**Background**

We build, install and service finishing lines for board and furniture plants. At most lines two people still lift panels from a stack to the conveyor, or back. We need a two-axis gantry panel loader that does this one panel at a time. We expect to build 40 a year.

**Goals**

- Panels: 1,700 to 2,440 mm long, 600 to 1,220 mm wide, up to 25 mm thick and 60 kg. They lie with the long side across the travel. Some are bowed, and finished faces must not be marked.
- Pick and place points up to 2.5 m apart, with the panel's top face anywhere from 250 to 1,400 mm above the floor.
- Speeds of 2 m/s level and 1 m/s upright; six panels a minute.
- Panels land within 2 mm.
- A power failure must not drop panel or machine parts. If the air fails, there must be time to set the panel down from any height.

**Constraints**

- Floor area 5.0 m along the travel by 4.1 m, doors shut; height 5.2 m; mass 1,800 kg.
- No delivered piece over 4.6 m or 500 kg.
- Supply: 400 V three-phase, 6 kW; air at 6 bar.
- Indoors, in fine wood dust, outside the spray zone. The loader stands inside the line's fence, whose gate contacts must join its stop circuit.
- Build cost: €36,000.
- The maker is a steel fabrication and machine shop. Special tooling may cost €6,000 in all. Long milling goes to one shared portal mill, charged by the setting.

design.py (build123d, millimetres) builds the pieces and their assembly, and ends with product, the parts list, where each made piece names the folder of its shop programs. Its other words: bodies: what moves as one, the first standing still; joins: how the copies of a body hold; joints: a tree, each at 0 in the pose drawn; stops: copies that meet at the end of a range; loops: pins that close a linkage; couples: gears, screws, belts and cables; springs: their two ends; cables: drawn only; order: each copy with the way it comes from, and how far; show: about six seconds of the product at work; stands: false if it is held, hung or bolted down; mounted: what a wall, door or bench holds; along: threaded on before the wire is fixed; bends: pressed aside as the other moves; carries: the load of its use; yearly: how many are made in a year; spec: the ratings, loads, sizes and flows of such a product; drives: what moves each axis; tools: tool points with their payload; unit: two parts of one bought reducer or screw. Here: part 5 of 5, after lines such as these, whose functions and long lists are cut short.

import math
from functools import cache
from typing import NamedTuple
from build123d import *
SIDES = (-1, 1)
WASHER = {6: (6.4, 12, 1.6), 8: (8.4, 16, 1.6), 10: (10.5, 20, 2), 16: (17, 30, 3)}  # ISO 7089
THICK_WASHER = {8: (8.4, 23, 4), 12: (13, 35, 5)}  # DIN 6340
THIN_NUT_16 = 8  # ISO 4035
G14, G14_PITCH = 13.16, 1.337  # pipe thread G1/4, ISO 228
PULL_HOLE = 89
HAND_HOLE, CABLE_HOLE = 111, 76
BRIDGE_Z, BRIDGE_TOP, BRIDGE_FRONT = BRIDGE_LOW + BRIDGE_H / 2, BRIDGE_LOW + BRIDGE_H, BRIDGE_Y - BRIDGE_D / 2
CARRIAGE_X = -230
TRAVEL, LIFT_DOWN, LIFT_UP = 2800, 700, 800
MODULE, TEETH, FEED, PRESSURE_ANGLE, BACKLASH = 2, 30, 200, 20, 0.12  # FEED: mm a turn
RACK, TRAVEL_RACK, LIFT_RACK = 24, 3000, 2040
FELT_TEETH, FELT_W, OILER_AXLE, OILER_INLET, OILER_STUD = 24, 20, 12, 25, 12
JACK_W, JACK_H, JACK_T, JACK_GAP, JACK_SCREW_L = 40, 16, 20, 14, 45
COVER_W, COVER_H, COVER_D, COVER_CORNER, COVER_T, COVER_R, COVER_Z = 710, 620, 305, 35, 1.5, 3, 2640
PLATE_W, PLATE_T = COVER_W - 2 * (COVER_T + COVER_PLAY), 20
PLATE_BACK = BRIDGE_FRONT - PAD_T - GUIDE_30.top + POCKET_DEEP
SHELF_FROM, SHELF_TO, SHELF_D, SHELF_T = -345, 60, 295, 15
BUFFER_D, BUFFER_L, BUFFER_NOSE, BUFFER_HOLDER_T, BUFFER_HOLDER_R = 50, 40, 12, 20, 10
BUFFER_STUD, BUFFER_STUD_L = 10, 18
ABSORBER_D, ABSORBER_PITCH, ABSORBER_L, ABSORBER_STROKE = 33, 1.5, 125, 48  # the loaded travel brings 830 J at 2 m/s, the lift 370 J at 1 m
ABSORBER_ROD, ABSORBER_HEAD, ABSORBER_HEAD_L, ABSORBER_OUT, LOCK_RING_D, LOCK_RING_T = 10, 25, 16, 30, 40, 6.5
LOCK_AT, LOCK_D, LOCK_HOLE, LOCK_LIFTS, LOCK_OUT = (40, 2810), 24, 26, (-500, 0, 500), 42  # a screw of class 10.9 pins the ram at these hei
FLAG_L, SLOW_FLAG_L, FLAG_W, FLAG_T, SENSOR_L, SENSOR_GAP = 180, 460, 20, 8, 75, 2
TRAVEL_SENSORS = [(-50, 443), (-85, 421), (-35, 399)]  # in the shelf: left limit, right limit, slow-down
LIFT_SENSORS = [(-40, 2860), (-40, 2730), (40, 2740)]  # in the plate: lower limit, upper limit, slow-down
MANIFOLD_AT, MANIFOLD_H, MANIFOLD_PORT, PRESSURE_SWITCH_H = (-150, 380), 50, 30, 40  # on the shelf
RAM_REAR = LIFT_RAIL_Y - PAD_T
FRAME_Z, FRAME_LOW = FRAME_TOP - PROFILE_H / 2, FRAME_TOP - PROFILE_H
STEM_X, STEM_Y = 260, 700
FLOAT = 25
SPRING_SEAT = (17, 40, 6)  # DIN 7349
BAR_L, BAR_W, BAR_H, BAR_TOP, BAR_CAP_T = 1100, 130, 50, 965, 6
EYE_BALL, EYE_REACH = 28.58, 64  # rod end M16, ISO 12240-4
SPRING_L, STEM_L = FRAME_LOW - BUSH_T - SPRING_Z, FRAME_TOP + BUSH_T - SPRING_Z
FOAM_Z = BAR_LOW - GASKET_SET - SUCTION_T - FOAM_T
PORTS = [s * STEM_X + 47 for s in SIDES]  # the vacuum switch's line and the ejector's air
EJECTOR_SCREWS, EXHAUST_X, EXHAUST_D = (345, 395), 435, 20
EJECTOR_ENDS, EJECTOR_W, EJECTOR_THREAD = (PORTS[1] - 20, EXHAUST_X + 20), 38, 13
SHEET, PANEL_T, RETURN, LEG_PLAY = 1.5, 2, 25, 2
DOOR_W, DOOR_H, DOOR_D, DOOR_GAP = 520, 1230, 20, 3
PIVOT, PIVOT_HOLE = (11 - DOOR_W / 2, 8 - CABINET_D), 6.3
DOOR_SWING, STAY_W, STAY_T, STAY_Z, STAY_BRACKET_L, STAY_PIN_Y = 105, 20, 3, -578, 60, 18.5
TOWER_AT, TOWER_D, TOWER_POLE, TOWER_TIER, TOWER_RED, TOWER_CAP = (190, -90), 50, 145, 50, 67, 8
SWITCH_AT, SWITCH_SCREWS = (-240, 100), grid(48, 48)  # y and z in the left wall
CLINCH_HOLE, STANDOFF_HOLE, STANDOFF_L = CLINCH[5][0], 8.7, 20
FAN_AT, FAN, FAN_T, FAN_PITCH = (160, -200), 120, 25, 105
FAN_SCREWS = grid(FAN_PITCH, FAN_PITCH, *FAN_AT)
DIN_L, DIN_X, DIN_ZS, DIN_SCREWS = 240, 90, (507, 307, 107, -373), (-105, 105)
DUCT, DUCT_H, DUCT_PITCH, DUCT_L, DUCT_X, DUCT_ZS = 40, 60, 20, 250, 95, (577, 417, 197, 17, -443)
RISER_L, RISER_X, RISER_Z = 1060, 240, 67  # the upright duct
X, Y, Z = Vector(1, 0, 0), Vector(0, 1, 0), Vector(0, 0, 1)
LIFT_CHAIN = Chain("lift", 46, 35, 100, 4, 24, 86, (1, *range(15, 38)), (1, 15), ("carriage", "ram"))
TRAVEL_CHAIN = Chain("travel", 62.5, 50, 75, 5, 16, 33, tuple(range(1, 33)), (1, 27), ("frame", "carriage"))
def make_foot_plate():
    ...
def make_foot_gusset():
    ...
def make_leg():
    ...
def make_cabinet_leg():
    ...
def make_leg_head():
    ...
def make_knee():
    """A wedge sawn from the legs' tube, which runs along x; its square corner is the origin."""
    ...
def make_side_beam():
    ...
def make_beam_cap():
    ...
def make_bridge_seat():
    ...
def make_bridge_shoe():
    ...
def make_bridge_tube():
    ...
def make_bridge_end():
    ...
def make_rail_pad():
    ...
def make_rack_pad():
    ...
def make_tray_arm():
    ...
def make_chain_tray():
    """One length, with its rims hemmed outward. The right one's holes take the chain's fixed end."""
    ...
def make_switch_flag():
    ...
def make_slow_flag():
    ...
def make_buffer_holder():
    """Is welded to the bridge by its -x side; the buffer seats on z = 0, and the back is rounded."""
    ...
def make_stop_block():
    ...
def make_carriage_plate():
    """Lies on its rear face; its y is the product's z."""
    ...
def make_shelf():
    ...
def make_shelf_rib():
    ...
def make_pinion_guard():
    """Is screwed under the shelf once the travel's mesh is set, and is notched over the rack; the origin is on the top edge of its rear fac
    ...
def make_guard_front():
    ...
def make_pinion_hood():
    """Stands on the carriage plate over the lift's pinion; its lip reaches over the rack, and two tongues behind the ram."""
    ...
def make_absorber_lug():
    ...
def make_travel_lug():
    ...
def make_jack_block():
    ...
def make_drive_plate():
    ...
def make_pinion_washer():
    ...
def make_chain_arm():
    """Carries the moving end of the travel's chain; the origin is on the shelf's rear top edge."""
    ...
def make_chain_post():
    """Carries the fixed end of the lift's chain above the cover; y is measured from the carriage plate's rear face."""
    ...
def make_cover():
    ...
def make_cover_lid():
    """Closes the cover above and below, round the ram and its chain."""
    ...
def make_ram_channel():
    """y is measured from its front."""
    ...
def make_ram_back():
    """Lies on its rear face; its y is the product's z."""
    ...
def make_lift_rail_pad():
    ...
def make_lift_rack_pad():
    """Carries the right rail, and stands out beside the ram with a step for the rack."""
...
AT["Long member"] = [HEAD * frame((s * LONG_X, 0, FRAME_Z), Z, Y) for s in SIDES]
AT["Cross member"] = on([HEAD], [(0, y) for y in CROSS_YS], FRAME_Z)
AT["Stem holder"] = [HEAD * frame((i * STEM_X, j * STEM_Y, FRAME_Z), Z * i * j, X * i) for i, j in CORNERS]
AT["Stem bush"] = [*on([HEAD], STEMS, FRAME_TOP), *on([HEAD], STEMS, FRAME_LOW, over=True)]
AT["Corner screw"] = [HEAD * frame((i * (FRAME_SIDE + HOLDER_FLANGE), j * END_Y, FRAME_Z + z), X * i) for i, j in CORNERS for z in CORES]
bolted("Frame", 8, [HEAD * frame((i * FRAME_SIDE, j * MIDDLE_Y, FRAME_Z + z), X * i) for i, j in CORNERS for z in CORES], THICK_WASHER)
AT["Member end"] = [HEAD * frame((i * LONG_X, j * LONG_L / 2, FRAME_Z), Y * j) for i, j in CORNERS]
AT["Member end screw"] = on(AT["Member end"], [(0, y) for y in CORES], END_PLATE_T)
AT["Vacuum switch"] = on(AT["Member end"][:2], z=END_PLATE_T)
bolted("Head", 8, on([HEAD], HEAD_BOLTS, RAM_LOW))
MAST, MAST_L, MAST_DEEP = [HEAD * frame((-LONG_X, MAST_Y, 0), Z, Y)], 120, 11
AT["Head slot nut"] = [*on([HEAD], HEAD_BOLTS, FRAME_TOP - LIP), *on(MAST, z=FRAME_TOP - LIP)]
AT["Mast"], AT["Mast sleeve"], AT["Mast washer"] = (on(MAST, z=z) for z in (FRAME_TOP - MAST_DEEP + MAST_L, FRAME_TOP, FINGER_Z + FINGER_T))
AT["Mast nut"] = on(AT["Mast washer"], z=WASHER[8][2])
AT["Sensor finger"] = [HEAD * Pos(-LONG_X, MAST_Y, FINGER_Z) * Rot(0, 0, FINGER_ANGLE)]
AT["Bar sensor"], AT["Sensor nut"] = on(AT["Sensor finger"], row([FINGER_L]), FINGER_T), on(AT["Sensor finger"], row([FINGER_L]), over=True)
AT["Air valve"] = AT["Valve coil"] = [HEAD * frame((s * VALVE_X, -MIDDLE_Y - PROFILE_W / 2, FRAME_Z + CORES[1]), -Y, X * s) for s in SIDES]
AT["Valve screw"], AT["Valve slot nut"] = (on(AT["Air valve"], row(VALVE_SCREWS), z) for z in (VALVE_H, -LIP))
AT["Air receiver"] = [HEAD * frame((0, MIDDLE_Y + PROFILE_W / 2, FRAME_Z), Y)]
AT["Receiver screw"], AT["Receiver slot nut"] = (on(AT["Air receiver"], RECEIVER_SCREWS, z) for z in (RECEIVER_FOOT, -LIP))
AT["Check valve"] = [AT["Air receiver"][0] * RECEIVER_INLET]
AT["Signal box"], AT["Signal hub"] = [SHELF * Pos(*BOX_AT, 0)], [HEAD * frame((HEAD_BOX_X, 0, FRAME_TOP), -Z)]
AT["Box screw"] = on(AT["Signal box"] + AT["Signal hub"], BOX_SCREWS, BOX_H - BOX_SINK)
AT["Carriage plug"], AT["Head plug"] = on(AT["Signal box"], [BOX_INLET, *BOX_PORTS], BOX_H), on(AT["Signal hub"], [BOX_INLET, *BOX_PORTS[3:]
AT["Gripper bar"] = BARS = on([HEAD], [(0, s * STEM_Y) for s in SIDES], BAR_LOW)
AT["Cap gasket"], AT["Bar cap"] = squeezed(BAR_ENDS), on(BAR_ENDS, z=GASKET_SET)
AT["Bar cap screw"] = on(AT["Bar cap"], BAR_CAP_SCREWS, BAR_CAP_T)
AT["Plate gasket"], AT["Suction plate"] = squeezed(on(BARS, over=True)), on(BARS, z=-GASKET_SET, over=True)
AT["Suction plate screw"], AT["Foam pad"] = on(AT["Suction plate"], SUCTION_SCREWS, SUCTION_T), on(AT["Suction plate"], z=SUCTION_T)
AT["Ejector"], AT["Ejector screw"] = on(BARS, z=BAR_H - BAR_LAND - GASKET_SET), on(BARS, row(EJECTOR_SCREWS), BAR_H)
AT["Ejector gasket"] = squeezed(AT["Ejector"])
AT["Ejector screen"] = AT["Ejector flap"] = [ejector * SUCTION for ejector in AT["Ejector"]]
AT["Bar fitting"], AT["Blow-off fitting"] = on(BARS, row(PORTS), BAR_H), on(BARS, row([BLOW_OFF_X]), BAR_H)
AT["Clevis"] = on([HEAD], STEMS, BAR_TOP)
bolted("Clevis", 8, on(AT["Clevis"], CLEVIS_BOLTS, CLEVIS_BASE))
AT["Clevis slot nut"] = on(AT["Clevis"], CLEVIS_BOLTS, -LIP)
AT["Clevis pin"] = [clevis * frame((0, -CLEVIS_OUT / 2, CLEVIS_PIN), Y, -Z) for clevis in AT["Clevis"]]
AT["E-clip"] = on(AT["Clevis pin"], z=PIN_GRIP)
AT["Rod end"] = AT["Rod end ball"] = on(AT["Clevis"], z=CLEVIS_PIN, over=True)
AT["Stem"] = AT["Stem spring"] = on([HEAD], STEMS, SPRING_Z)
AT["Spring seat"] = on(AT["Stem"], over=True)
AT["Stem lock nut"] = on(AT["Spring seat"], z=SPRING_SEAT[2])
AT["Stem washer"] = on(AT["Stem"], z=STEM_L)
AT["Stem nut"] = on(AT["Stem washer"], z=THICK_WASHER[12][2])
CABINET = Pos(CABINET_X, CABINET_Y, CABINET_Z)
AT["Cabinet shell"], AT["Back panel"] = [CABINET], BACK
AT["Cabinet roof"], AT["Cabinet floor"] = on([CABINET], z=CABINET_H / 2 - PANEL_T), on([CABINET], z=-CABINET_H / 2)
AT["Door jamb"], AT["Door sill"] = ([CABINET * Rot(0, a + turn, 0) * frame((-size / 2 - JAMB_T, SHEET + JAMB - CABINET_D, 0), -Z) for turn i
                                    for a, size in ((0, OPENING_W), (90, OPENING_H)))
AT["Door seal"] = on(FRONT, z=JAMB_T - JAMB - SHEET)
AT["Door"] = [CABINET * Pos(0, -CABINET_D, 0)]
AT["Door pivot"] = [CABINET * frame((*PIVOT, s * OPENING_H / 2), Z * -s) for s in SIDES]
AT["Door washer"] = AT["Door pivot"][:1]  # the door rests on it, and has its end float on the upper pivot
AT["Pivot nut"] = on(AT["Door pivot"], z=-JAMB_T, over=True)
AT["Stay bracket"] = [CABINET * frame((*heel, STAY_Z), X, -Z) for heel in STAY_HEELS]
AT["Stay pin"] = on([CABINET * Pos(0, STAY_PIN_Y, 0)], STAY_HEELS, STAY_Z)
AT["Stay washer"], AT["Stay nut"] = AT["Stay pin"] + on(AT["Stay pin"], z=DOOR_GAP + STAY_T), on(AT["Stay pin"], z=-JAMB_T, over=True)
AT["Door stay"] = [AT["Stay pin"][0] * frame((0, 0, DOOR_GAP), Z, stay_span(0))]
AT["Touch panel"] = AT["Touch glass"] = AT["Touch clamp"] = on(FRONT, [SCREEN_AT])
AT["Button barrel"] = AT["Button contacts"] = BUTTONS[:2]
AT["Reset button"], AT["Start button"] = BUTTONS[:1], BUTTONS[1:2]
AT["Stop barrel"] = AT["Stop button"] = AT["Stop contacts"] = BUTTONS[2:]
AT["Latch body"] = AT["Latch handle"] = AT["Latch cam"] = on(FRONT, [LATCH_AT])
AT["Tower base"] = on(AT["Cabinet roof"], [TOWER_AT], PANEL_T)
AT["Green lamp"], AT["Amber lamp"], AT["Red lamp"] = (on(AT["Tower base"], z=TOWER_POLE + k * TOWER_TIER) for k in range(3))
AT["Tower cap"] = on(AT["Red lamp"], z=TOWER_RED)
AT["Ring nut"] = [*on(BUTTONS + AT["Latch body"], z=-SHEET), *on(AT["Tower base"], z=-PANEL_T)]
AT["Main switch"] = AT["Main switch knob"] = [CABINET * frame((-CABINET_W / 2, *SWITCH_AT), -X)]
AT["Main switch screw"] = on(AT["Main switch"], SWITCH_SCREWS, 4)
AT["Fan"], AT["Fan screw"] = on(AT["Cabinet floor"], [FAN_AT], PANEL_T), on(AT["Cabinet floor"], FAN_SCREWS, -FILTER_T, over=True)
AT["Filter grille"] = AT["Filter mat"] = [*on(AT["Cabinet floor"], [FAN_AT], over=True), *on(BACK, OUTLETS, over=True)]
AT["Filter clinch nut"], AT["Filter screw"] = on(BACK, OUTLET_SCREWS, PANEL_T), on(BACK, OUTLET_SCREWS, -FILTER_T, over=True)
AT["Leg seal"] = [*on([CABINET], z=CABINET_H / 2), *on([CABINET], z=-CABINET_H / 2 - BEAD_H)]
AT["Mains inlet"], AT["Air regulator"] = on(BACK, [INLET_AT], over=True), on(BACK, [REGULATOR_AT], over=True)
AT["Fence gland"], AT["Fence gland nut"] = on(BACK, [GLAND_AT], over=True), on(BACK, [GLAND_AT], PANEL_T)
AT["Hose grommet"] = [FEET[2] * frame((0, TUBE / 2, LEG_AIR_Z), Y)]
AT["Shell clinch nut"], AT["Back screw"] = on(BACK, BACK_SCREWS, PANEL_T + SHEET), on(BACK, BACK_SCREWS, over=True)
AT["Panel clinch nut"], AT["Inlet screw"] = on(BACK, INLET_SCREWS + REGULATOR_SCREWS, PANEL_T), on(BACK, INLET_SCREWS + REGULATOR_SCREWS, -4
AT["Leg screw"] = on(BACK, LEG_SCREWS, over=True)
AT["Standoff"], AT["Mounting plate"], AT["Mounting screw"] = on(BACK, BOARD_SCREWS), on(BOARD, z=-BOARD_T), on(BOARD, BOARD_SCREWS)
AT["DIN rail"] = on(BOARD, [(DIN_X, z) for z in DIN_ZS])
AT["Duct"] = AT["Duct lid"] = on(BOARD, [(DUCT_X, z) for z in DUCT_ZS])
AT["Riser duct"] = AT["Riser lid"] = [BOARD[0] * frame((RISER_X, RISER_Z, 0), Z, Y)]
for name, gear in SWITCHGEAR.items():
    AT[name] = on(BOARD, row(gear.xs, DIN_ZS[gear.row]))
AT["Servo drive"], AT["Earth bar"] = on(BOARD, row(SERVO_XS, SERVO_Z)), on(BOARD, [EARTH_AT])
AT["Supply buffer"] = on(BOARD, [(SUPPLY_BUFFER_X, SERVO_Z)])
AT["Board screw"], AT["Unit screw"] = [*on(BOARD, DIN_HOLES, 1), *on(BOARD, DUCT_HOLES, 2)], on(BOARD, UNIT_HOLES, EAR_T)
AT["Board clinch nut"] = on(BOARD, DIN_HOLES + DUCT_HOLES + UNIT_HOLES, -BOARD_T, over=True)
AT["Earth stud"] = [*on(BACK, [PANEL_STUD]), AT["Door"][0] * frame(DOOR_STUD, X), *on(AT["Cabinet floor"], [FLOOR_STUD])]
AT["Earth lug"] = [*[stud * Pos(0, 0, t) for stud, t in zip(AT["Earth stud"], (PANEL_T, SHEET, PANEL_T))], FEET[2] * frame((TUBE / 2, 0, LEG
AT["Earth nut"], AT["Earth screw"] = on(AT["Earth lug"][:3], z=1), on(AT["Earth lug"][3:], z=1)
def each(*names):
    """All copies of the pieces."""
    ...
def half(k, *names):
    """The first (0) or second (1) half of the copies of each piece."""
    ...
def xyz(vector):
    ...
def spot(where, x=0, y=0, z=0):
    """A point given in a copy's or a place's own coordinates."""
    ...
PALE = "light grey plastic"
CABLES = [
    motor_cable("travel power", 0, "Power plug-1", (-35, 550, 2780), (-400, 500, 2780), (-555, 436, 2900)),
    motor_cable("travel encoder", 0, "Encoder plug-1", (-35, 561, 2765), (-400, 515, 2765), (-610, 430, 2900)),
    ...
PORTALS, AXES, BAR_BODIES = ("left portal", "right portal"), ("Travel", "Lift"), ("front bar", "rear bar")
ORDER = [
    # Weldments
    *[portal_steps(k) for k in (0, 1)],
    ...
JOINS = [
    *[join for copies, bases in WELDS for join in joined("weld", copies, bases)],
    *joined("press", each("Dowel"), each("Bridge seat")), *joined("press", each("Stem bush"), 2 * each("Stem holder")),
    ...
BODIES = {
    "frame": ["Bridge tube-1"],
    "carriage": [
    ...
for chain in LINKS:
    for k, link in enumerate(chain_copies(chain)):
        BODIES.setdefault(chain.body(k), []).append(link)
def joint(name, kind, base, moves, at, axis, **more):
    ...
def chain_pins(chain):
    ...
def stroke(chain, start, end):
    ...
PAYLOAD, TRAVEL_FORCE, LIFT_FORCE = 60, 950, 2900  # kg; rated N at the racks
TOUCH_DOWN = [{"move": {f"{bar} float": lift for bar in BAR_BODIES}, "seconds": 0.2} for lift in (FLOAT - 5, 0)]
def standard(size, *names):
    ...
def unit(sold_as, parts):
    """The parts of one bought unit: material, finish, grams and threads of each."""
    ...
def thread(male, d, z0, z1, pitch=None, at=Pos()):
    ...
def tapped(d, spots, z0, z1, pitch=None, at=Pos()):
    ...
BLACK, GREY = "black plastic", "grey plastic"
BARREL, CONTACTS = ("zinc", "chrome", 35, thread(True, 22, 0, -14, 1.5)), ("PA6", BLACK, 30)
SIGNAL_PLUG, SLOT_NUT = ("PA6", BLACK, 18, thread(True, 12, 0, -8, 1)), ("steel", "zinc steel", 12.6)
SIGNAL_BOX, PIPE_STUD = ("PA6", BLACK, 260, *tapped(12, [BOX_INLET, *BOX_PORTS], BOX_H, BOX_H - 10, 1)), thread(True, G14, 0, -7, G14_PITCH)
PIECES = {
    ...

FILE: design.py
    **unit(f"hydraulic safety shock absorber M33 x 1.5, stroke {ABSORBER_STROKE}, 950 J, with positive stop",
           {"Shock absorber": ("steel", "blackened steel", 520, thread(True, ABSORBER_D, ABSORBER_OUT, ABSORBER_OUT - ABSORBER_L, ABSORBER_PITCH)), "Absorber rod": ("steel", "chrome", 110)}),
    **unit(f"polyurethane stop buffer {BUFFER_D} x {BUFFER_L}, 60 Shore D, with a steel stud M{BUFFER_STUD} x {BUFFER_STUD_L}",
           {"Travel buffer": ("TPU", "white plastic", 130, thread(True, BUFFER_STUD, 0, -BUFFER_STUD_L))}),
    **unit("slotted lock ring M33 x 1.5", {"Lock ring": ("steel", "blackened steel", 19, thread(False, ABSORBER_D, 0, LOCK_RING_T, ABSORBER_PITCH))}),
    **unit("inductive proximity switch M12, 24 V PNP, 4 mm", {"Proximity switch": ("brass", "chrome", 30, thread(True, 12, 0, SENSOR_L, 1))}),
    **unit("fieldbus IO-Link master, 8 ports M12 for IO-Link or a switch, 24 V 4 A, IP67", {"Signal box": SIGNAL_BOX}),
    **unit("IO-Link hub, 8 ports M12 as input or output, 24 V 1.6 A, IP67", {"Signal hub": SIGNAL_BOX}),
    **unit("plug M12, A-coded, 4 A", {"Carriage plug": SIGNAL_PLUG, "Head plug": SIGNAL_PLUG}),
    **unit("cable chain 42 x 75, pitch 62.5, R100, with dividers", {"Travel chain link": ("PA6", BLACK, 85), "Travel chain end": ("PA6", BLACK, 85)}),
    **unit("cable chain 27 x 100, pitch 46, R55", {"Lift chain link": ("PA6", BLACK, 45), "Lift chain end": ("PA6", BLACK, 45)}),
    **unit(f"blanking plug for a hole of {PULL_HOLE}", {"Beam plug": ("LDPE", BLACK, 28)}),
    **unit(f"blanking plug for a hole of {HAND_HOLE}", {"Left bridge plug": ("LDPE", BLACK, 105), "Right bridge plug": ("LDPE", PALE, 105)}),
    **{name: unit(f"snap grommet for a hole of {hole} in a wall of {wall}", {name: ("LDPE", PALE, grams)})[name] for (name, (hole, wall)), grams in zip(GROMMETS.items(), (14, 12, 3, 13, 9))},
    **unit(f"membrane cable entry grommet for a hole of {PULL_HOLE}, IP54", {"Cable entry": ("TPE", PALE, 30)}),
    # Head
    **unit("flanged sintered bush 20 x 26 x 25, flange 32 x 3", {"Stem bush": ("sintered bronze", "bronze", 41)}),
    **unit("rod end ISO 12240-4 K, female M16, blackened",
           {"Rod end": ("steel", "blackened steel", 157, thread(False, 16, -EYE_REACH, 28 - EYE_REACH)), "Rod end ball": ("steel", "steel", 53)}),
    **unit("multi-stage vacuum ejector with filter screen, non-return flap and silencer, 6 bar, 350 l/min",
           {"Ejector": ("aluminium", "aluminium", 380, *tapped(5, row(EJECTOR_SCREWS), 0, -EJECTOR_THREAD)), "Ejector screen": ("HDPE", "white plastic", 1),
            "Ejector flap": ("rubber NBR", "black rubber", 0.2)}),
    **unit("push-in pneumatic fitting G1/4, 8 mm tube, straight, 10 bar", {"Bar fitting": ("brass", BLACK, 22, PIPE_STUD), "Blow-off fitting": ("brass", PALE, 22, PIPE_STUD)}),
    **unit("twin solenoid valve 2 x 3/2, one normally open and one normally shut, 24 V 3 W, 8 bar", {"Air valve": ("aluminium", "aluminium", 140), "Valve coil": ("PA6", BLACK, 90)}),
    **unit("push-in block 12 to 8 with a port G1/4, stud M8",
           {"Air manifold": ("aluminium", "aluminium", 165, thread(True, 8, 0, -10), thread(False, G14, MANIFOLD_H, MANIFOLD_H - 10, G14_PITCH))}),
    **unit("pressure switch G1/4, 24 V, 1 to 10 bar", {"Pressure switch": ("brass", BLACK, 70, PIPE_STUD)}),
    **unit("air receiver 5 l, 10 bar, with foot, inlet G1/4 and two push-in outlets", {"Air receiver": ("aluminium", "aluminium", 2300, thread(False, G14, 0, -10, G14_PITCH, RECEIVER_INLET))}),

    **unit("push-in non-return valve G1/4, 8 mm tube, 10 bar", {"Check valve": ("brass", "chrome", 35, PIPE_STUD)}),
    **unit("digital vacuum switch 24 V, -1 to 0 bar", {"Vacuum switch": ("ABS", BLACK, 45, thread(True, 6, 0, -7))}),
    **unit("optical distance sensor M12, 24 V, 400 mm", {"Bar sensor": ("brass", "chrome", 20, thread(True, 12, 0, -12, 1))}),
    **unit("T-slot nut for profile, slot 8, M8, drop-in with ball, steel", {name: (*SLOT_NUT, thread(False, 8, 1.2, -6.4)) for name in ("Head slot nut", "Clevis slot nut", "Receiver slot nut")}),
    **unit("T-slot nut for profile, slot 8, M4, drop-in with ball, steel", {"Valve slot nut": (*SLOT_NUT, thread(False, 4, 1.2, -6.4))}),
    # Cabinet
    **unit("touch panel 7 inch, 24 V 10 W", {"Touch panel": ("ABS", BLACK, 620), "Touch glass": ("glass", "#eef3f5 plastic", 55)}),
    **unit("mounting clip frame for a 7 inch panel", {"Touch clamp": ("ABS", BLACK, 40)}),
    **unit("lit push button 22 mm, 24 V, one make contact",
           {"Button barrel": BARREL, "Reset button": ("PC", "#1d56c4 plastic", 4), "Start button": ("PC", "#e8940f plastic", 4), "Button contacts": CONTACTS}),
    **unit("emergency stop 22 mm, 24 V, two break contacts", {"Stop barrel": BARREL, "Stop button": ("PC", "#d01818 plastic", 20), "Stop contacts": CONTACTS}),
    **unit("quarter-turn cabinet latch with handle and cam",
           {"Latch body": ("zinc", "#b4b4b4 paint", 110, thread(True, 22, 0, -24, 1.5)), "Latch handle": ("zinc", "#b4b4b4 paint", 95), "Latch cam": ("steel", "zinc steel", 65)}),
    **unit("panel ring nut M22 x 1.5", {"Ring nut": ("PA6", BLACK, 2, thread(False, 22, 0, -5, 1.5))}),
    **unit("LED signal tower 50 mm, three tiers, 24 V 5 W",
           {"Tower base": ("ABS", BLACK, 120, thread(True, 22, 0, -10, 1.5)), "Green lamp": ("PC", "#1f9a38 plastic", 55), "Amber lamp": ("PC", "#f0a010 plastic", 55),
            "Red lamp": ("PC", "#d81e1e plastic", 67), "Tower cap": ("ABS", BLACK, 8)}),
    **unit("main switch 3-pole 400 V 32 A, lockable", {"Main switch": ("PA6", GREY, 190, *tapped(4, SWITCH_SCREWS, -SHEET, -SHEET - 12)), "Main switch knob": ("PA6", "red plastic", 40)}),
    **unit("fan 120 x 25, 24 V 5 W", {"Fan": ("PBT", BLACK, 160, *tapped(4, FAN_SCREWS, 0, FAN_T, at=Pos(*FAN_AT, 0).inverse()))}),
    **unit("fan filter 120 with mat G3, IP54", {"Filter grille": ("ABS", PALE, 85), "Filter mat": ("felt", "white plastic", 4)}),
    **unit("polyurethane sealant, white", {"Leg seal": ("rubber", "#e4e3e1 plastic", 28)}),
    **unit("appliance inlet IEC 60309, 3P+E, 400 V 32 A", {"Mains inlet": ("PA6", "red plastic", 220)}),
    **unit("cable gland M20 x 1.5 with thin nut and dust plug",
           {"Fence gland": ("PA6", GREY, 12, thread(True, 20, 0, -10, 1.5)), "Fence gland nut": ("PA6", GREY, 2, thread(False, 20, 0, 5, 1.5))}),
    **unit("air service unit: lockable shut-off and dump valve, filter regulator with gauge, 12 mm tube, 10 bar", {"Air regulator": ("aluminium", "aluminium", 880)}),
    **unit(f"DIN rail 35 x 7.5, {DIN_L} long", {"DIN rail": ("steel", "zinc steel", 85)}),
    **unit(f"slotted wiring duct 40 x 60 with lid, {DUCT_L} long", {"Duct": ("PVC", GREY, 65), "Duct lid": ("PVC", GREY, 24)}),
    **unit(f"slotted wiring duct 40 x 60 with lid, {RISER_L} long", {"Riser duct": ("PVC", GREY, 270), "Riser lid": ("PVC", GREY, 100)}),
    **{name: unit(gear.sold_as, {name: ("PA6", gear.finish, gear.grams)})[name] for name, gear in SWITCHGEAR.items()},
    **unit("servo drive 3 x 400 V 3 kW, 9 A, 27 A peak, with safe torque off and dynamic brake", {"Servo drive": ("aluminium", "dark grey plastic", 2700)}),
    **unit("capacitor buffer 24 V, 5 A for 4 s", {"Supply buffer": ("aluminium", "dark grey plastic", 900)}),
    **unit("braking resistor 60 ohm 800 W with thermal cut-out, IP65", {"Braking resistor": ("aluminium", "aluminium", 2400)}),
    **unit("earth bar, 7 ways", {"Earth bar": ("brass", "brass", 350)}),
    **unit("crimp lug M6, 6 mm2", {"Earth lug": ("copper", "zinc steel", 3)}),
    **unit("shoulder screw 6 x 10, M5, ISO 7379, 12.9", {name: ("steel", "blackened steel", 5.9, thread(True, 5, 0, -9.5)) for name in ("Door pivot", "Stay pin")}),
    **unit("thrust washer 6.2 x 12 x 3, nylon", {name: ("PA6", "white plastic", 0.3) for name in ("Door washer", "Stay washer")}),
    # Fasteners
    **unit("thick washer DIN 6340, 8.4 x 23 x 4", {name: ("steel", "zinc steel", 11.3) for name in ("Frame washer", "Travel block washer")}),
    **unit("thick washer DIN 6340, 13 x 35 x 5", {"Stem washer": ("steel", "zinc steel", 32.5)}),
    **unit("thick washer DIN 7349, 17 x 40 x 6", {"Spring seat": ("steel", "zinc steel", 48.5)}),
    **unit("hexagon screw ISO 4017 M24 x 100, class 10.9", {"Lock screw": ("steel", "zinc steel", 486, thread(True, LOCK_D, 0, -100))}),
    **standard("ISO4762 M16x40", "Bridge screw"),
    **standard("ISO4762 M16x30", "Shoe screw"),
    **standard("ISO4017 M10x30", "Drive screw"),
    **standard("ISO4762 M8x70", "Corner screw"),
    **standard("ISO4762 M8x60", "Frame screw"),
    **standard("ISO4017 M8x45", "Jack screw"),
    **standard("ISO4762 M8x30", "Travel block screw"),
    **standard("ISO4017 M8x30", "Reducer screw"),
    **standard("ISO4017 M6x25", "Lift block screw"),
    **standard("ISO4762 M8x25", "Travel rail screw", "Motor screw", "Head screw"),
    **standard("ISO4762 M8x20", "Clevis screw"),
    **standard("ISO4762 M8x16", "Bracket screw", "Receiver screw"),
    **standard("ISO4762 M6x25", "Travel rack screw", "Lift rack screw", "Lift rail screw"),
    **standard("ISO4762 M6x10", "Cover peg"),
    **standard("ISO4762 M4x35", "Valve screw"),
    **standard("ISO4762 M4x25", "Box screw"),
    **standard("ISO7380 M10x20", "Pinion screw"),
    **standard("ISO7380 M6x20", "Long chain screw", "Guard screw"),
    **standard("ISO7380 M6x16", "Chain screw"),
    **standard("ISO7380 M6x12", "Cover screw", "Leg screw", "Mounting screw", "Resistor screw"),
    **standard("ISO7380 M6x10", "Hood screw", "Earth screw"),
    **standard("ISO7380 M5x20", "Ejector screw"),
    **standard("ISO7380 M5x10", "Back screw", "Inlet screw", "Unit screw"),
    **standard("ISO7380 M5x8", "Board screw"),
    **standard("ISO7380 M4x25", "Fan screw", "Filter screw"),
    **standard("ISO7380 M4x16", "Bar cap screw", "Main switch screw"),
    **standard("ISO10642 M8x20", "Member end screw"),
    **standard("ISO10642 M4x12", "Suction plate screw"),
    **standard("ISO4026 M16x20", "Levelling screw"),
    **standard("ROD M8x120", "Mast"),
    **standard("ISO7089 M16", "Bridge washer", "Shoe washer"),
    **standard("ISO7089 M10", "Drive washer"),
    **standard("ISO7089 M8", "Head washer", "Clevis washer", "Mast washer"),
    **standard("ISO7089 M6", "Lift block washer"),
    **standard("ISO7040 M12", "Stem nut"),
    **standard("ISO7040 M8", "Mast nut"),
    **standard("ISO7040 M6", "Chain nut"),
    **standard("ISO7040 M5", "Pivot nut", "Stay nut"),
    **standard("ISO4035 M24", "Lock screw nut"),
    **standard("ISO4035 M16", "Stem lock nut"),
    **standard("ISO4035 M12x1", "Switch nut", "Sensor nut"),
    **standard("ISO4035 M8", "Jack nut"),
    **standard("ISO4032 M6", "Earth nut"),
    **standard("ISO2338 12x30", "Dowel"),
    **standard("DIN6799 12", "E-clip"),
    **standard("STUD M6x16", "Earth stud"),
    **standard("CLINCH M5", "Shell clinch nut", "Panel clinch nut", "Board clinch nut"),
    **standard("CLINCH M4", "Filter clinch nut"),
    **standard("STANDOFF M6x20", "Standoff"),
}
PIECES["Carriage plate"]["threads"] = tapped(12, LIFT_SENSORS, 0, PLATE_T, 1, Pos(0, -COVER_Z, 0)) + tapped(LOCK_D, [LOCK_AT], 0, PLATE_T, at=Pos(0, -COVER_Z, 0))
PIECES["Shelf"]["threads"] = tapped(12, TRAVEL_SENSORS, 0, SHELF_T, 1, Pos(0, -PLATE_BACK, 0))

if __name__ == "__main__":
    assembly = Compound(children=[
        *[at * make_foot_plate() for at in AT["Foot plate"]],  # Foot plate
        *[at * make_foot_gusset() for at in AT["Foot gusset"]],  # Foot gusset
        *[at * make_set_screw(16, 20) for at in AT["Levelling screw"]],  # Levelling screw
        *[at * make_leg() for at in AT["Leg"]],  # Leg
        AT["Cabinet leg"][0] * make_cabinet_leg(),  # Cabinet leg-1
        *[at * make_leg_head() for at in AT["Leg head"]],  # Leg head
        *[at * make_knee() for at in AT["Knee"]],  # Knee
        *[at * make_side_beam() for at in AT["Side beam"]],  # Side beam
        *[at * make_beam_cap() for at in AT["Beam cap"]],  # Beam cap
        *[at * make_beam_plug() for at in AT["Beam plug"]],  # Beam plug
        AT["Cable grommet"][0] * make_grommet("Cable grommet"),  # Cable grommet-1
        AT["Cable entry"][0] * make_cable_entry(),  # Cable entry-1
        AT["Beam grommet"][0] * make_grommet("Beam grommet"),  # Beam grommet-1
        *[at * make_bridge_seat() for at in AT["Bridge seat"]],  # Bridge seat
        *[at * make_bridge_shoe() for at in AT["Bridge shoe"]],  # Bridge shoe
        *[at * make_dowel() for at in AT["Dowel"]],  # Dowel
        *[at * make_washer(*WASHER[16]) for at in AT["Bridge washer"]],  # Bridge washer
        *[at * make_cap_screw(16, 40) for at in AT["Bridge screw"]],  # Bridge screw
        *[at * make_washer(*WASHER[16]) for at in AT["Shoe washer"]],  # Shoe washer
        *[at * make_cap_screw(16, 30) for at in AT["Shoe screw"]],  # Shoe screw
        AT["Bridge tube"][0] * make_bridge_tube(),  # Bridge tube-1
        *[at * make_bridge_end() for at in AT["Bridge end"]],  # Bridge end
        AT["Left bridge plug"][0] * make_bridge_plug(),  # Left bridge plug-1
        AT["Right bridge plug"][0] * make_bridge_plug(),  # Right bridge plug-1
        *[at * make_rail_pad() for at in AT["Rail pad"]],  # Rail pad
        *[at * make_travel_rail() for at in AT["Travel rail"]],  # Travel rail
        *[at * make_cap_screw(8, 25) for at in AT["Travel rail screw"]],  # Travel rail screw
        *[at * make_rack_pad() for at in AT["Rack pad"]],  # Rack pad
        AT["Travel rack"][0] * make_rack(TRAVEL_RACK),  # Travel rack-1
        *[at * make_cap_screw(6, 25) for at in AT["Travel rack screw"]],  # Travel rack screw
        *[at * make_chain_tray() for at in AT["Chain tray"]],  # Chain tray
        *[at * make_tray_arm() for at in AT["Tray arm"]],  # Tray arm
        AT["Braking resistor"][0] * make_braking_resistor(),  # Braking resistor-1
        *[at * make_button_screw(6, 12) for at in AT["Resistor screw"]],  # Resistor screw
        AT["Carriage plate"][0] * make_carriage_plate(),  # Carriage plate-1
        AT["Shelf"][0] * make_shelf(),  # Shelf-1
        *[at * make_shelf_rib() for at in AT["Shelf rib"]],  # Shelf rib
        AT["Pinion guard"][0] * make_pinion_guard(),  # Pinion guard-1
        AT["Guard front"][0] * make_guard_front(),  # Guard front-1
        *[at * make_button_screw(6, 20) for at in AT["Guard screw"]],  # Guard screw
        AT["Pinion hood"][0] * make_pinion_hood(),  # Pinion hood-1
        *[at * make_button_screw(6, 10) for at in AT["Hood screw"]],  # Hood screw
        AT["Plate grommet"][0] * make_grommet("Plate grommet"),  # Plate grommet-1
        *[at * make_travel_block() for at in AT["Travel block"]],  # Travel block
        *[at * make_washer(*THICK_WASHER[8]) for at in AT["Travel block washer"]],  # Travel block washer
        *[at * make_cap_screw(8, 30) for at in AT["Travel block screw"]],  # Travel block screw
        *[at * make_lift_block() for at in AT["Lift block"]],  # Lift block
        *[at * make_washer(*WASHER[6]) for at in AT["Lift block washer"]],  # Lift block washer
        *[at * make_hexagon_bolt(6, 25, 4) for at in AT["Lift block screw"]],  # Lift block screw
        *[at * make_grease_nipple() for at in AT["Grease nipple"]],  # Grease nipple
        AT["Lock screw"][0] * make_hexagon_bolt(LOCK_D, 100, 15),  # Lock screw-1
        AT["Lock screw nut"][0] * make_nut(LOCK_D, 12),  # Lock screw nut-1
        *[at * make_proximity_switch() for at in AT["Proximity switch"]],  # Proximity switch
        *[at * make_nut(12, 6) for at in AT["Switch nut"]],  # Switch nut
        AT["Chain arm"][0] * make_chain_arm(),  # Chain arm-1
        AT["Chain post"][0] * make_chain_post(),  # Chain post-1
        *[at * make_cap_screw(8, 16) for at in AT["Bracket screw"]],  # Bracket screw
        AT["Lubricator"][0] * make_lubricator(),  # Lubricator-1
        AT["Cover"][0] * make_cover(),  # Cover-1
        *[at * make_cover_lid() for at in AT["Cover lid"]],  # Cover lid
        *[at * make_button_screw(6, 12) for at in AT["Cover screw"]],  # Cover screw
        *[at * make_cap_screw(6, 10) for at in AT["Cover peg"]],  # Cover peg
        *[at * make_pinion() for at in AT["Pinion"]],  # Pinion
        *[at * make_key() for at in AT["Pinion key"]],  # Pinion key
        *[at * make_pinion_washer() for at in AT["Pinion washer"]],  # Pinion washer
        *[at * make_button_screw(10, 20) for at in AT["Pinion screw"]],  # Pinion screw
        *[at * make_drive_plate() for at in AT["Drive plate"]],  # Drive plate
        *[at * make_hexagon_bolt(8, 30, 5.3) for at in AT["Reducer screw"]],  # Reducer screw
        *[at * make_washer(*WASHER[10]) for at in AT["Drive washer"]],  # Drive washer
        *[at * make_hexagon_bolt(10, 30, 6.4) for at in AT["Drive screw"]],  # Drive screw
        *[at * make_jack_block() for at in AT["Jack block"]],  # Jack block
        *[at * make_nut(8, 4) for at in AT["Jack nut"]],  # Jack nut
        *[at * make_hexagon_bolt(8, JACK_SCREW_L, 5.3) for at in AT["Jack screw"]],  # Jack screw
        *[at * make_oiler() for at in AT["Oiler"]],  # Oiler
        *[at * make_oiler_felt() for at in AT["Oiler felt"]],  # Oiler felt
        AT["Travel reducer"][0] * make_travel_reducer(),  # Travel reducer-1
        AT["Travel reducer shaft"][0] * make_travel_reducer_shaft(),  # Travel reducer shaft-1
        AT["Travel reducer hub"][0] * make_travel_reducer_hub(),  # Travel reducer hub-1
        AT["Travel motor"][0] * make_travel_motor(),  # Travel motor-1
        AT["Travel rotor"][0] * make_travel_rotor(),  # Travel rotor-1
        AT["Lift reducer"][0] * make_lift_reducer(),  # Lift reducer-1
        AT["Lift reducer shaft"][0] * make_lift_reducer_shaft(),  # Lift reducer shaft-1
        AT["Lift reducer hub"][0] * make_lift_reducer_hub(),  # Lift reducer hub-1
        AT["Lift motor"][0] * make_lift_motor(),  # Lift motor-1
        AT["Lift rotor"][0] * make_lift_rotor(),  # Lift rotor-1
        *[at * make_cap_screw(8, 25) for at in AT["Motor screw"]],  # Motor screw
        *[at * make_power_plug() for at in AT["Power plug"]],  # Power plug
        *[at * make_encoder_plug() for at in AT["Encoder plug"]],  # Encoder plug
        AT["Ram channel"][0] * make_ram_channel(),  # Ram channel-1
        AT["Ram back"][0] * make_ram_back(),  # Ram back-1
        AT["Ram cap"][0] * make_ram_cap(),  # Ram cap-1
        AT["Ram foot"][0] * make_ram_foot(),  # Ram foot-1
        AT["Foot grommet"][0] * make_grommet("Foot grommet"),  # Foot grommet-1
        *[at * make_ram_gusset() for at in AT["Ram gusset"]],  # Ram gusset
        AT["Chain pad"][0] * make_chain_pad(),  # Chain pad-1
        AT["Lift rail pad"][0] * make_lift_rail_pad(),  # Lift rail pad-1
        AT["Lift rack pad"][0] * make_lift_rack_pad(),  # Lift rack pad-1
        *[at * make_chain_guide() for at in AT["Chain guide"]],  # Chain guide
        *[at * make_lift_rail() for at in AT["Lift rail"]],  # Lift rail
        *[at * make_cap_screw(6, 25) for at in AT["Lift rail screw"]],  # Lift rail screw
        AT["Lift rack"][0] * make_rack(LIFT_RACK),  # Lift rack-1
        *[at * make_cap_screw(6, 25) for at in AT["Lift rack screw"]],  # Lift rack screw
        *[at * make_buffer_holder() for at in AT["Buffer holder"]],  # Buffer holder
        *[at * make_travel_buffer() for at in AT["Travel buffer"]],  # Travel buffer
        *[at * make_stop_block() for at in AT["Stop block"]],  # Stop block
        *[at * make_travel_lug() for at in AT["Travel lug"]],  # Travel lug
        *[at * make_absorber_lug() for at in AT["Absorber lug"]],  # Absorber lug
        *[at * make_shock_absorber() for at in AT["Shock absorber"]],  # Shock absorber
        *[at * make_absorber_rod() for at in AT["Absorber rod"]],  # Absorber rod
        *[at * make_lock_ring() for at in AT["Lock ring"]],  # Lock ring
        *[at * make_switch_flag() for at in AT["Switch flag"]],  # Switch flag
        *[at * make_slow_flag() for at in AT["Slow flag"]],  # Slow flag
        *[at * make_travel_chain_link() for at in AT["Travel chain link"]],  # Travel chain link
        *[at * make_travel_chain_end() for at in AT["Travel chain end"]],  # Travel chain end
        *[at * make_lift_chain_link() for at in AT["Lift chain link"]],  # Lift chain link
        *[at * make_lift_chain_end() for at in AT["Lift chain end"]],  # Lift chain end
        *[at * make_button_screw(6, 16) for at in AT["Chain screw"]],  # Chain screw
        *[at * make_button_screw(6, 20) for at in AT["Long chain screw"]],  # Long chain screw
        *[at * make_nut(6, 5.2, 1.8) for at in AT["Chain nut"]],  # Chain nut
        *[at * make_long_member() for at in AT["Long member"]],  # Long member
        *[at * make_cross_member() for at in AT["Cross member"]],  # Cross member
        *[at * make_stem_holder() for at in AT["Stem holder"]],  # Stem holder
        *[at * make_stem_bush() for at in AT["Stem bush"]],  # Stem bush
        *[at * make_cap_screw(8, 70) for at in AT["Corner screw"]],  # Corner screw
        *[at * make_washer(*THICK_WASHER[8]) for at in AT["Frame washer"]],  # Frame washer
        *[at * make_cap_screw(8, 60) for at in AT["Frame screw"]],  # Frame screw
        *[at * make_member_end() for at in AT["Member end"]],  # Member end
        *[at * make_countersunk_screw(8, 20) for at in AT["Member end screw"]],  # Member end screw
        *[at * make_vacuum_switch() for at in AT["Vacuum switch"]],  # Vacuum switch
        *[at * make_washer(*WASHER[8]) for at in AT["Head washer"]],  # Head washer
        *[at * make_cap_screw(8, 25) for at in AT["Head screw"]],  # Head screw
        *[at * make_slot_nut(8) for at in AT["Head slot nut"]],  # Head slot nut
        AT["Mast"][0] * make_threaded_rod(8, MAST_L),  # Mast-1
        AT["Mast sleeve"][0] * make_mast_sleeve(),  # Mast sleeve-1
        AT["Mast washer"][0] * make_washer(*WASHER[8]),  # Mast washer-1
        AT["Mast nut"][0] * make_nut(8, 6.8, 2.4),  # Mast nut-1

        AT["Sensor finger"][0] * make_sensor_finger(),  # Sensor finger-1
        AT["Bar sensor"][0] * make_bar_sensor(),  # Bar sensor-1
        AT["Sensor nut"][0] * make_nut(12, 6),  # Sensor nut-1
        *[at * make_air_valve() for at in AT["Air valve"]],  # Air valve
        *[at * make_valve_coil() for at in AT["Valve coil"]],  # Valve coil
        *[at * make_cap_screw(4, 35) for at in AT["Valve screw"]],  # Valve screw
        *[at * make_slot_nut(4) for at in AT["Valve slot nut"]],  # Valve slot nut
        AT["Air manifold"][0] * make_air_manifold(),  # Air manifold-1
        AT["Pressure switch"][0] * make_pressure_switch(),  # Pressure switch-1
        AT["Air receiver"][0] * make_air_receiver(),  # Air receiver-1
        *[at * make_cap_screw(8, 16) for at in AT["Receiver screw"]],  # Receiver screw
        *[at * make_slot_nut(8) for at in AT["Receiver slot nut"]],  # Receiver slot nut
        AT["Check valve"][0] * make_check_valve(),  # Check valve-1
        AT["Signal box"][0] * make_signal_box(),  # Signal box-1
        AT["Signal hub"][0] * make_signal_box(),  # Signal hub-1
        *[at * make_cap_screw(4, 25) for at in AT["Box screw"]],  # Box screw
        *[at * make_signal_plug() for at in AT["Carriage plug"]],  # Carriage plug
        *[at * make_signal_plug() for at in AT["Head plug"]],  # Head plug
        *[at * make_gripper_bar() for at in AT["Gripper bar"]],  # Gripper bar
        *[at * make_cap_gasket() for at in AT["Cap gasket"]],  # Cap gasket
        *[at * make_bar_cap() for at in AT["Bar cap"]],  # Bar cap
        *[at * make_button_screw(4, 16) for at in AT["Bar cap screw"]],  # Bar cap screw
        *[at * make_plate_gasket() for at in AT["Plate gasket"]],  # Plate gasket
        *[at * make_suction_plate() for at in AT["Suction plate"]],  # Suction plate
        *[at * make_countersunk_screw(4, 12) for at in AT["Suction plate screw"]],  # Suction plate screw
        *[at * make_foam_pad() for at in AT["Foam pad"]],  # Foam pad
        *[at * make_ejector() for at in AT["Ejector"]],  # Ejector
        *[at * make_ejector_screen() for at in AT["Ejector screen"]],  # Ejector screen
        *[at * make_ejector_flap() for at in AT["Ejector flap"]],  # Ejector flap
        *[at * make_button_screw(5, 20) for at in AT["Ejector screw"]],  # Ejector screw
        *[at * make_ejector_gasket() for at in AT["Ejector gasket"]],  # Ejector gasket
        *[at * make_bar_fitting() for at in AT["Bar fitting"]],  # Bar fitting
        *[at * make_bar_fitting() for at in AT["Blow-off fitting"]],  # Blow-off fitting
        *[at * make_clevis() for at in AT["Clevis"]],  # Clevis
        *[at * make_washer(*WASHER[8]) for at in AT["Clevis washer"]],  # Clevis washer
        *[at * make_cap_screw(8, 20) for at in AT["Clevis screw"]],  # Clevis screw
        *[at * make_slot_nut(8) for at in AT["Clevis slot nut"]],  # Clevis slot nut
        *[at * make_clevis_pin() for at in AT["Clevis pin"]],  # Clevis pin
        *[at * make_e_clip() for at in AT["E-clip"]],  # E-clip
        *[at * make_rod_end() for at in AT["Rod end"]],  # Rod end
        *[at * make_rod_end_ball() for at in AT["Rod end ball"]],  # Rod end ball
        *[at * make_stem() for at in AT["Stem"]],  # Stem
        *[at * make_stem_spring() for at in AT["Stem spring"]],  # Stem spring
        *[at * make_washer(*SPRING_SEAT) for at in AT["Spring seat"]],  # Spring seat
        *[at * make_nut(16, THIN_NUT_16) for at in AT["Stem lock nut"]],  # Stem lock nut
        *[at * make_washer(*THICK_WASHER[12]) for at in AT["Stem washer"]],  # Stem washer
        *[at * make_nut(12, 10.8, 3.6) for at in AT["Stem nut"]],  # Stem nut
        AT["Cabinet shell"][0] * make_cabinet_shell(),  # Cabinet shell-1
        AT["Back panel"][0] * make_back_panel(),  # Back panel-1
        AT["Cabinet roof"][0] * make_cabinet_roof(),  # Cabinet roof-1
        AT["Cabinet floor"][0] * make_cabinet_floor(),  # Cabinet floor-1
        *[at * make_door_jamb() for at in AT["Door jamb"]],  # Door jamb
        *[at * make_door_sill() for at in AT["Door sill"]],  # Door sill
        AT["Door seal"][0] * make_door_seal(),  # Door seal-1
        AT["Door"][0] * make_door(),  # Door-1
        *[at * make_door_pivot() for at in AT["Door pivot"]],  # Door pivot
        *[at * make_washer(6.2, 12, DOOR_GAP) for at in AT["Door washer"]],  # Door washer
        *[at * make_nut(5, 4.7, 1.5) for at in AT["Pivot nut"]],  # Pivot nut
        *[at * make_stay_bracket() for at in AT["Stay bracket"]],  # Stay bracket
        AT["Door stay"][0] * make_door_stay(),  # Door stay-1
        *[at * make_door_pivot() for at in AT["Stay pin"]],  # Stay pin
        *[at * make_washer(6.2, 12, DOOR_GAP) for at in AT["Stay washer"]],  # Stay washer
        *[at * make_nut(5, 4.7, 1.5) for at in AT["Stay nut"]],  # Stay nut
        AT["Touch panel"][0] * make_touch_panel(),  # Touch panel-1
        AT["Touch glass"][0] * make_touch_glass(),  # Touch glass-1
        AT["Touch clamp"][0] * make_touch_clamp(),  # Touch clamp-1
        *[at * make_button_barrel() for at in AT["Button barrel"]],  # Button barrel
        *[at * make_contact_blocks() for at in AT["Button contacts"]],  # Button contacts
        AT["Reset button"][0] * make_button_cap(),  # Reset button-1
        AT["Start button"][0] * make_button_cap(),  # Start button-1
        AT["Stop barrel"][0] * make_button_barrel(),  # Stop barrel-1
        AT["Stop button"][0] * make_stop_head(),  # Stop button-1
        AT["Stop contacts"][0] * make_contact_blocks(),  # Stop contacts-1
        AT["Latch body"][0] * make_latch_body(),  # Latch body-1
        AT["Latch handle"][0] * make_latch_handle(),  # Latch handle-1
        AT["Latch cam"][0] * make_latch_cam(),  # Latch cam-1
        AT["Tower base"][0] * make_tower_base(),  # Tower base-1
        AT["Green lamp"][0] * make_tower_lamp(),  # Green lamp-1
        AT["Amber lamp"][0] * make_tower_lamp(),  # Amber lamp-1
        AT["Red lamp"][0] * make_tower_lamp(TOWER_RED),  # Red lamp-1
        AT["Tower cap"][0] * make_tower_lamp(TOWER_CAP),  # Tower cap-1
        *[at * make_ring_nut() for at in AT["Ring nut"]],  # Ring nut
        AT["Main switch"][0] * make_main_switch(),  # Main switch-1
        AT["Main switch knob"][0] * make_main_switch_knob(),  # Main switch knob-1
        *[at * make_button_screw(4, 16) for at in AT["Main switch screw"]],  # Main switch screw
        AT["Fan"][0] * make_fan(),  # Fan-1
        *[at * make_button_screw(4, 25) for at in AT["Fan screw"]],  # Fan screw
        *[at * make_filter_grille() for at in AT["Filter grille"]],  # Filter grille
        *[at * make_filter_mat() for at in AT["Filter mat"]],  # Filter mat
        *[at * make_clinch_nut(4) for at in AT["Filter clinch nut"]],  # Filter clinch nut
        *[at * make_button_screw(4, 25) for at in AT["Filter screw"]],  # Filter screw
        *[at * make_leg_seal() for at in AT["Leg seal"]],  # Leg seal
        AT["Mains inlet"][0] * make_mains_inlet(),  # Mains inlet-1
        AT["Fence gland"][0] * make_fence_gland(),  # Fence gland-1
        AT["Fence gland nut"][0] * make_nut(20, 5),  # Fence gland nut-1
        AT["Air regulator"][0] * make_air_regulator(),  # Air regulator-1
        AT["Hose grommet"][0] * make_grommet("Hose grommet"),  # Hose grommet-1
        *[at * make_clinch_nut() for at in AT["Shell clinch nut"]],  # Shell clinch nut
        *[at * make_button_screw(5, 10) for at in AT["Back screw"]],  # Back screw
        *[at * make_clinch_nut() for at in AT["Panel clinch nut"]],  # Panel clinch nut
        *[at * make_button_screw(5, 10) for at in AT["Inlet screw"]],  # Inlet screw
        *[at * make_button_screw(6, 12) for at in AT["Leg screw"]],  # Leg screw
        *[at * make_washer(6, STANDOFF_HOLE, STANDOFF_L) for at in AT["Standoff"]],  # Standoff
        AT["Mounting plate"][0] * make_mounting_plate(),  # Mounting plate-1
        *[at * make_button_screw(6, 12) for at in AT["Mounting screw"]],  # Mounting screw
        *[at * make_din_rail() for at in AT["DIN rail"]],  # DIN rail
        *[at * make_duct() for at in AT["Duct"]],  # Duct
        *[at * make_duct_lid() for at in AT["Duct lid"]],  # Duct lid
        AT["Riser duct"][0] * make_riser(),  # Riser duct-1
        AT["Riser lid"][0] * make_riser_lid(),  # Riser lid-1
        AT["Main breaker"][0] * make_switchgear("Main breaker"),  # Main breaker-1
        *[at * make_switchgear("Drive breaker") for at in AT["Drive breaker"]],  # Drive breaker
        AT["Control breaker"][0] * make_switchgear("Control breaker"),  # Control breaker-1
        AT["Power supply"][0] * make_switchgear("Power supply"),  # Power supply-1
        AT["PLC"][0] * make_switchgear("PLC"),  # PLC-1
        AT["Safety relay"][0] * make_switchgear("Safety relay"),  # Safety relay-1
        AT["Mains filter"][0] * make_switchgear("Mains filter"),  # Mains filter-1
        *[at * make_switchgear("Contactor") for at in AT["Contactor"]],  # Contactor
        AT["Brake relay"][0] * make_switchgear("Brake relay"),  # Brake relay-1
        AT["Terminal row"][0] * make_switchgear("Terminal row"),  # Terminal row-1
        *[at * make_servo_drive() for at in AT["Servo drive"]],  # Servo drive
        AT["Supply buffer"][0] * make_supply_buffer(),  # Supply buffer-1
        AT["Earth bar"][0] * make_earth_bar(),  # Earth bar-1
        *[at * make_button_screw(5, 8) for at in AT["Board screw"]],  # Board screw
        *[at * make_button_screw(5, 10) for at in AT["Unit screw"]],  # Unit screw
        *[at * make_clinch_nut() for at in AT["Board clinch nut"]],  # Board clinch nut
        *[at * make_earth_stud() for at in AT["Earth stud"]],  # Earth stud
        *[at * make_earth_lug() for at in AT["Earth lug"]],  # Earth lug
        *[at * make_nut(6, 5.2) for at in AT["Earth nut"]],  # Earth nut
        AT["Earth screw"][0] * make_button_screw(6, 10),  # Earth screw-1
    ])

product = {
    "name": "Two-axis gantry panel loader",
    "yearly": 40,
    "pieces": PIECES,
    "bodies": BODIES,
    "joins": JOINS,
    "joints": [
        joint("travel", "slide", "frame", "carriage", (CARRIAGE_X, PLATE_BACK, BRIDGE_Z), X, range=[-TRAVEL / 2 - CARRIAGE_X, TRAVEL / 2 - CARRIAGE_X]),
        joint("lift", "slide", "carriage", "ram", (CARRIAGE_X, RAM_REAR, COVER_Z), Z, range=[-LIFT_DOWN, LIFT_UP]),
        *[joint(f"{axis.lower()} {part}", "hinge", "carriage", f"{axis.lower()} {part}", place.position, place.z_axis.direction)
          for part, places in (("pinion", DRIVES), ("rotor", MOTORS), ("oiler", AT["Oiler"])) for axis, place in zip(AXES, places)],
        # On its rod ends a bar can also lean a few degrees to lie flat on the panel
        *[joint(f"{bar} float", "slide", "ram", bar, spot(HEAD, 0, s * STEM_Y, FRAME_Z), Z, range=[0, FLOAT]) for s, bar in zip(SIDES, BAR_BODIES)],
        joint("door", "hinge", "frame", "door", spot(CABINET, *PIVOT), -Z, range=[0, DOOR_SWING], after={"latch": 90}, holds_by="hand"),
        joint("stay", "hinge", "door", "stay", spot("Door stay-1"), Z),
        joint("latch", "hinge", "door", "latch", spot("Latch body-1"), Y, range=[0, 90], holds_by=["Latch body-1", "Latch handle-1"]),
        *chain_pins(TRAVEL_CHAIN),
        *chain_pins(LIFT_CHAIN),
    ],
    "stops": [{"joint": f"{bar} float", "at": at, "between": pair} for n, bar in zip((1, 3), BAR_BODIES)
              for at, pair in ((0, [f"Stem washer-{n}", f"Stem bush-{n}"]), (FLOAT, [f"Stem-{n}", f"Stem bush-{n + 4}"]))]
             + [{"joint": "door", "at": DOOR_SWING, "between": ["Door stay-1", "Stay pin-2"]}],
    "loops": [{"between": [chain.body(chain.hinged[-1] - 1), chain.ends[1]], "at": xyz(links[chain.hinged[-1]].position), "axis": xyz(Y)} for chain, links in LINKS.items()]
             + [{"between": ["stay", "frame"], "at": xyz(spot("Stay pin-2", z=DOOR_GAP)), "axis": xyz(Z), "type": "slot", "along": xyz(stay_span(0).normalized())}],
    "couples": [
        {"follows": "travel pinion", "drive": "travel", "ratio": -DEGREES_A_MM, "between": ["Pinion-1", "Travel rack-1"]},
        {"follows": "lift pinion", "drive": "lift", "ratio": DEGREES_A_MM, "between": ["Pinion-2", "Lift rack-1"]},
        *[{"follows": f"{axis.lower()} rotor", "drive": f"{axis.lower()} pinion", "ratio": ratio, "between": each(f"{axis} reducer hub", f"{axis} reducer shaft"), "unit": True}
          for axis, ratio in zip(AXES, (TRAVEL_RATIO, LIFT_RATIO))],
        *[{"follows": f"{axis.lower()} oiler", "drive": f"{axis.lower()} pinion", "ratio": -TEETH / FELT_TEETH, "between": half(k, "Oiler felt", "Pinion")} for k, axis in enumerate(AXES)],
    ],
    "bends": [["Door seal-1", "Door-1"]],
    "springs": [{"copy": spring, "from": [bar, xyz(spot(spring))], "to": ["ram", xyz(spot(spring, z=SPRING_L))]} for k, bar in enumerate(BAR_BODIES) for spring in half(k, "Stem spring")],
    "drives": [
        {"joint": "travel", "by": each("Travel motor", "Travel rotor"), "rated": TRAVEL_FORCE, "peak": 3 * TRAVEL_FORCE, "speed": 2000, "brake": False},
        {"joint": "lift", "by": each("Lift motor", "Lift rotor"), "rated": LIFT_FORCE, "peak": 2 * LIFT_FORCE, "speed": 1000, "brake": True},
    ],
    "tools": [{"on": "Ram foot-1", "at": xyz(spot(HEAD, z=FOAM_Z)), "payload_kg": PAYLOAD}],  # the panel hangs on both bars, with its middle under the ram
    "carries": [{"on": each("Suction plate"), "newtons": 10 * PAYLOAD}],
    # Rails
    #   3 x 400 V, 25 A, no neutral: inlet, main switch, main breaker, filter, two contactors in series, a breaker of 16 A for each servo drive
    #   DC link, 560 V: shared by both servo drives; Servo drive-2 switches the braking resistor, whose cut-out reports in the same cable
    #   24 V, 5 A: control breaker and power supply on two phases, for PLC, safety relay, touch panel, brake (0.9 A), signal box and hub, tower and fan;
    #     the supply buffer, at the terminals, keeps it on for 4 s
    #   Air, 6 bar: shut-off valve, filter regulator, hose of 12 to the manifold and its pressure switch, hose of 8 down the lift's chain, check valve,
    #     receiver, and for each bar a twin valve: normally open to the ejector, normally shut to the blow-off
    #   If the air fails, the pressure switch has the panel set down, which takes 2.0 s at most, with the travel's stop; the receiver drives both ejectors for 3.3 s, and then their flaps shut
    #   Earth: inlet to earth bar, and from there to the terminals, the leg, and the studs of back panel, door and floor; the motors by their power cables
    # Loads
    #   Travel motor, 4.5 A, 14 A peak: Servo drive-1, "travel power", 4 x 1.5 mm2; its encoder: the same drive, "travel encoder"
    #   Lift motor, 7 A, 14 A peak: Servo drive-2, "lift power", 4 x 1.5 mm2; its encoder: the same drive, "lift encoder"
    #   Lift brake: both contacts of the brake relay, which the safety relay monitors, and a pair of 1 mm2 in "lift power"
    #   A drive that trips, or whose DC link runs down, shorts its motor's windings, so that the travel doesn't coast
    #   If the mains fails, the travel brakes and the lift sets the panel down, which feeds the DC link; the supply buffer holds the 24 V meanwhile
    #   Four limit switches, two slow-down switches that also give the reference, pressure switch: Signal box, a lead of three cores each; the box: PLC and 24 V by "bus"
    #   Two twin valves, two vacuum switches, bar sensor: Signal hub, a lead of three cores each; the hub: IO-Link and 24 V from port 1 of the box, by the lift's chain
    #   Emergency stop: two channels to the safety relay; the drives stop and set the lift's brake, and after 0.5 s the relay cuts their torque
    #     and drops both contactors and the brake relay; the ejectors' valves are open without current, so the vacuum stays on
    #   The gantry works inside the fence of its line, whose gate switches join the stop's two channels
    #   Touch panel, buttons and tower: PLC, a multicore lead each; fan: terminals, a lead of two cores
    "cables": CABLES,
    "order": ORDER,
    "show": [
        *stroke(TRAVEL_CHAIN, 0, -6), *stroke(LIFT_CHAIN, 0, -5), *TOUCH_DOWN, *stroke(LIFT_CHAIN, -5, 4),
        *stroke(TRAVEL_CHAIN, -6, 10), *stroke(LIFT_CHAIN, 4, -1), *TOUCH_DOWN, *stroke(LIFT_CHAIN, -1, 0), *stroke(TRAVEL_CHAIN, 10, 0),
    ],
    "stands": False,
    "mounted": each("Foot plate"),  # by four M20 anchors each, which belong to the floor and are left out
    "spec": {
        "grams": 1430000,
        "volts": 400,
        "watts": 6000,
        "flows": [{"of": "air", "bar": 6, "in": xyz(spot(bar, PORTS[1], 0, BAR_H + 18)), "out": xyz(spot(bar, EXHAUST_X, 0, BAR_H - 2)), "bore": 4} for bar in BARS],
    },
}
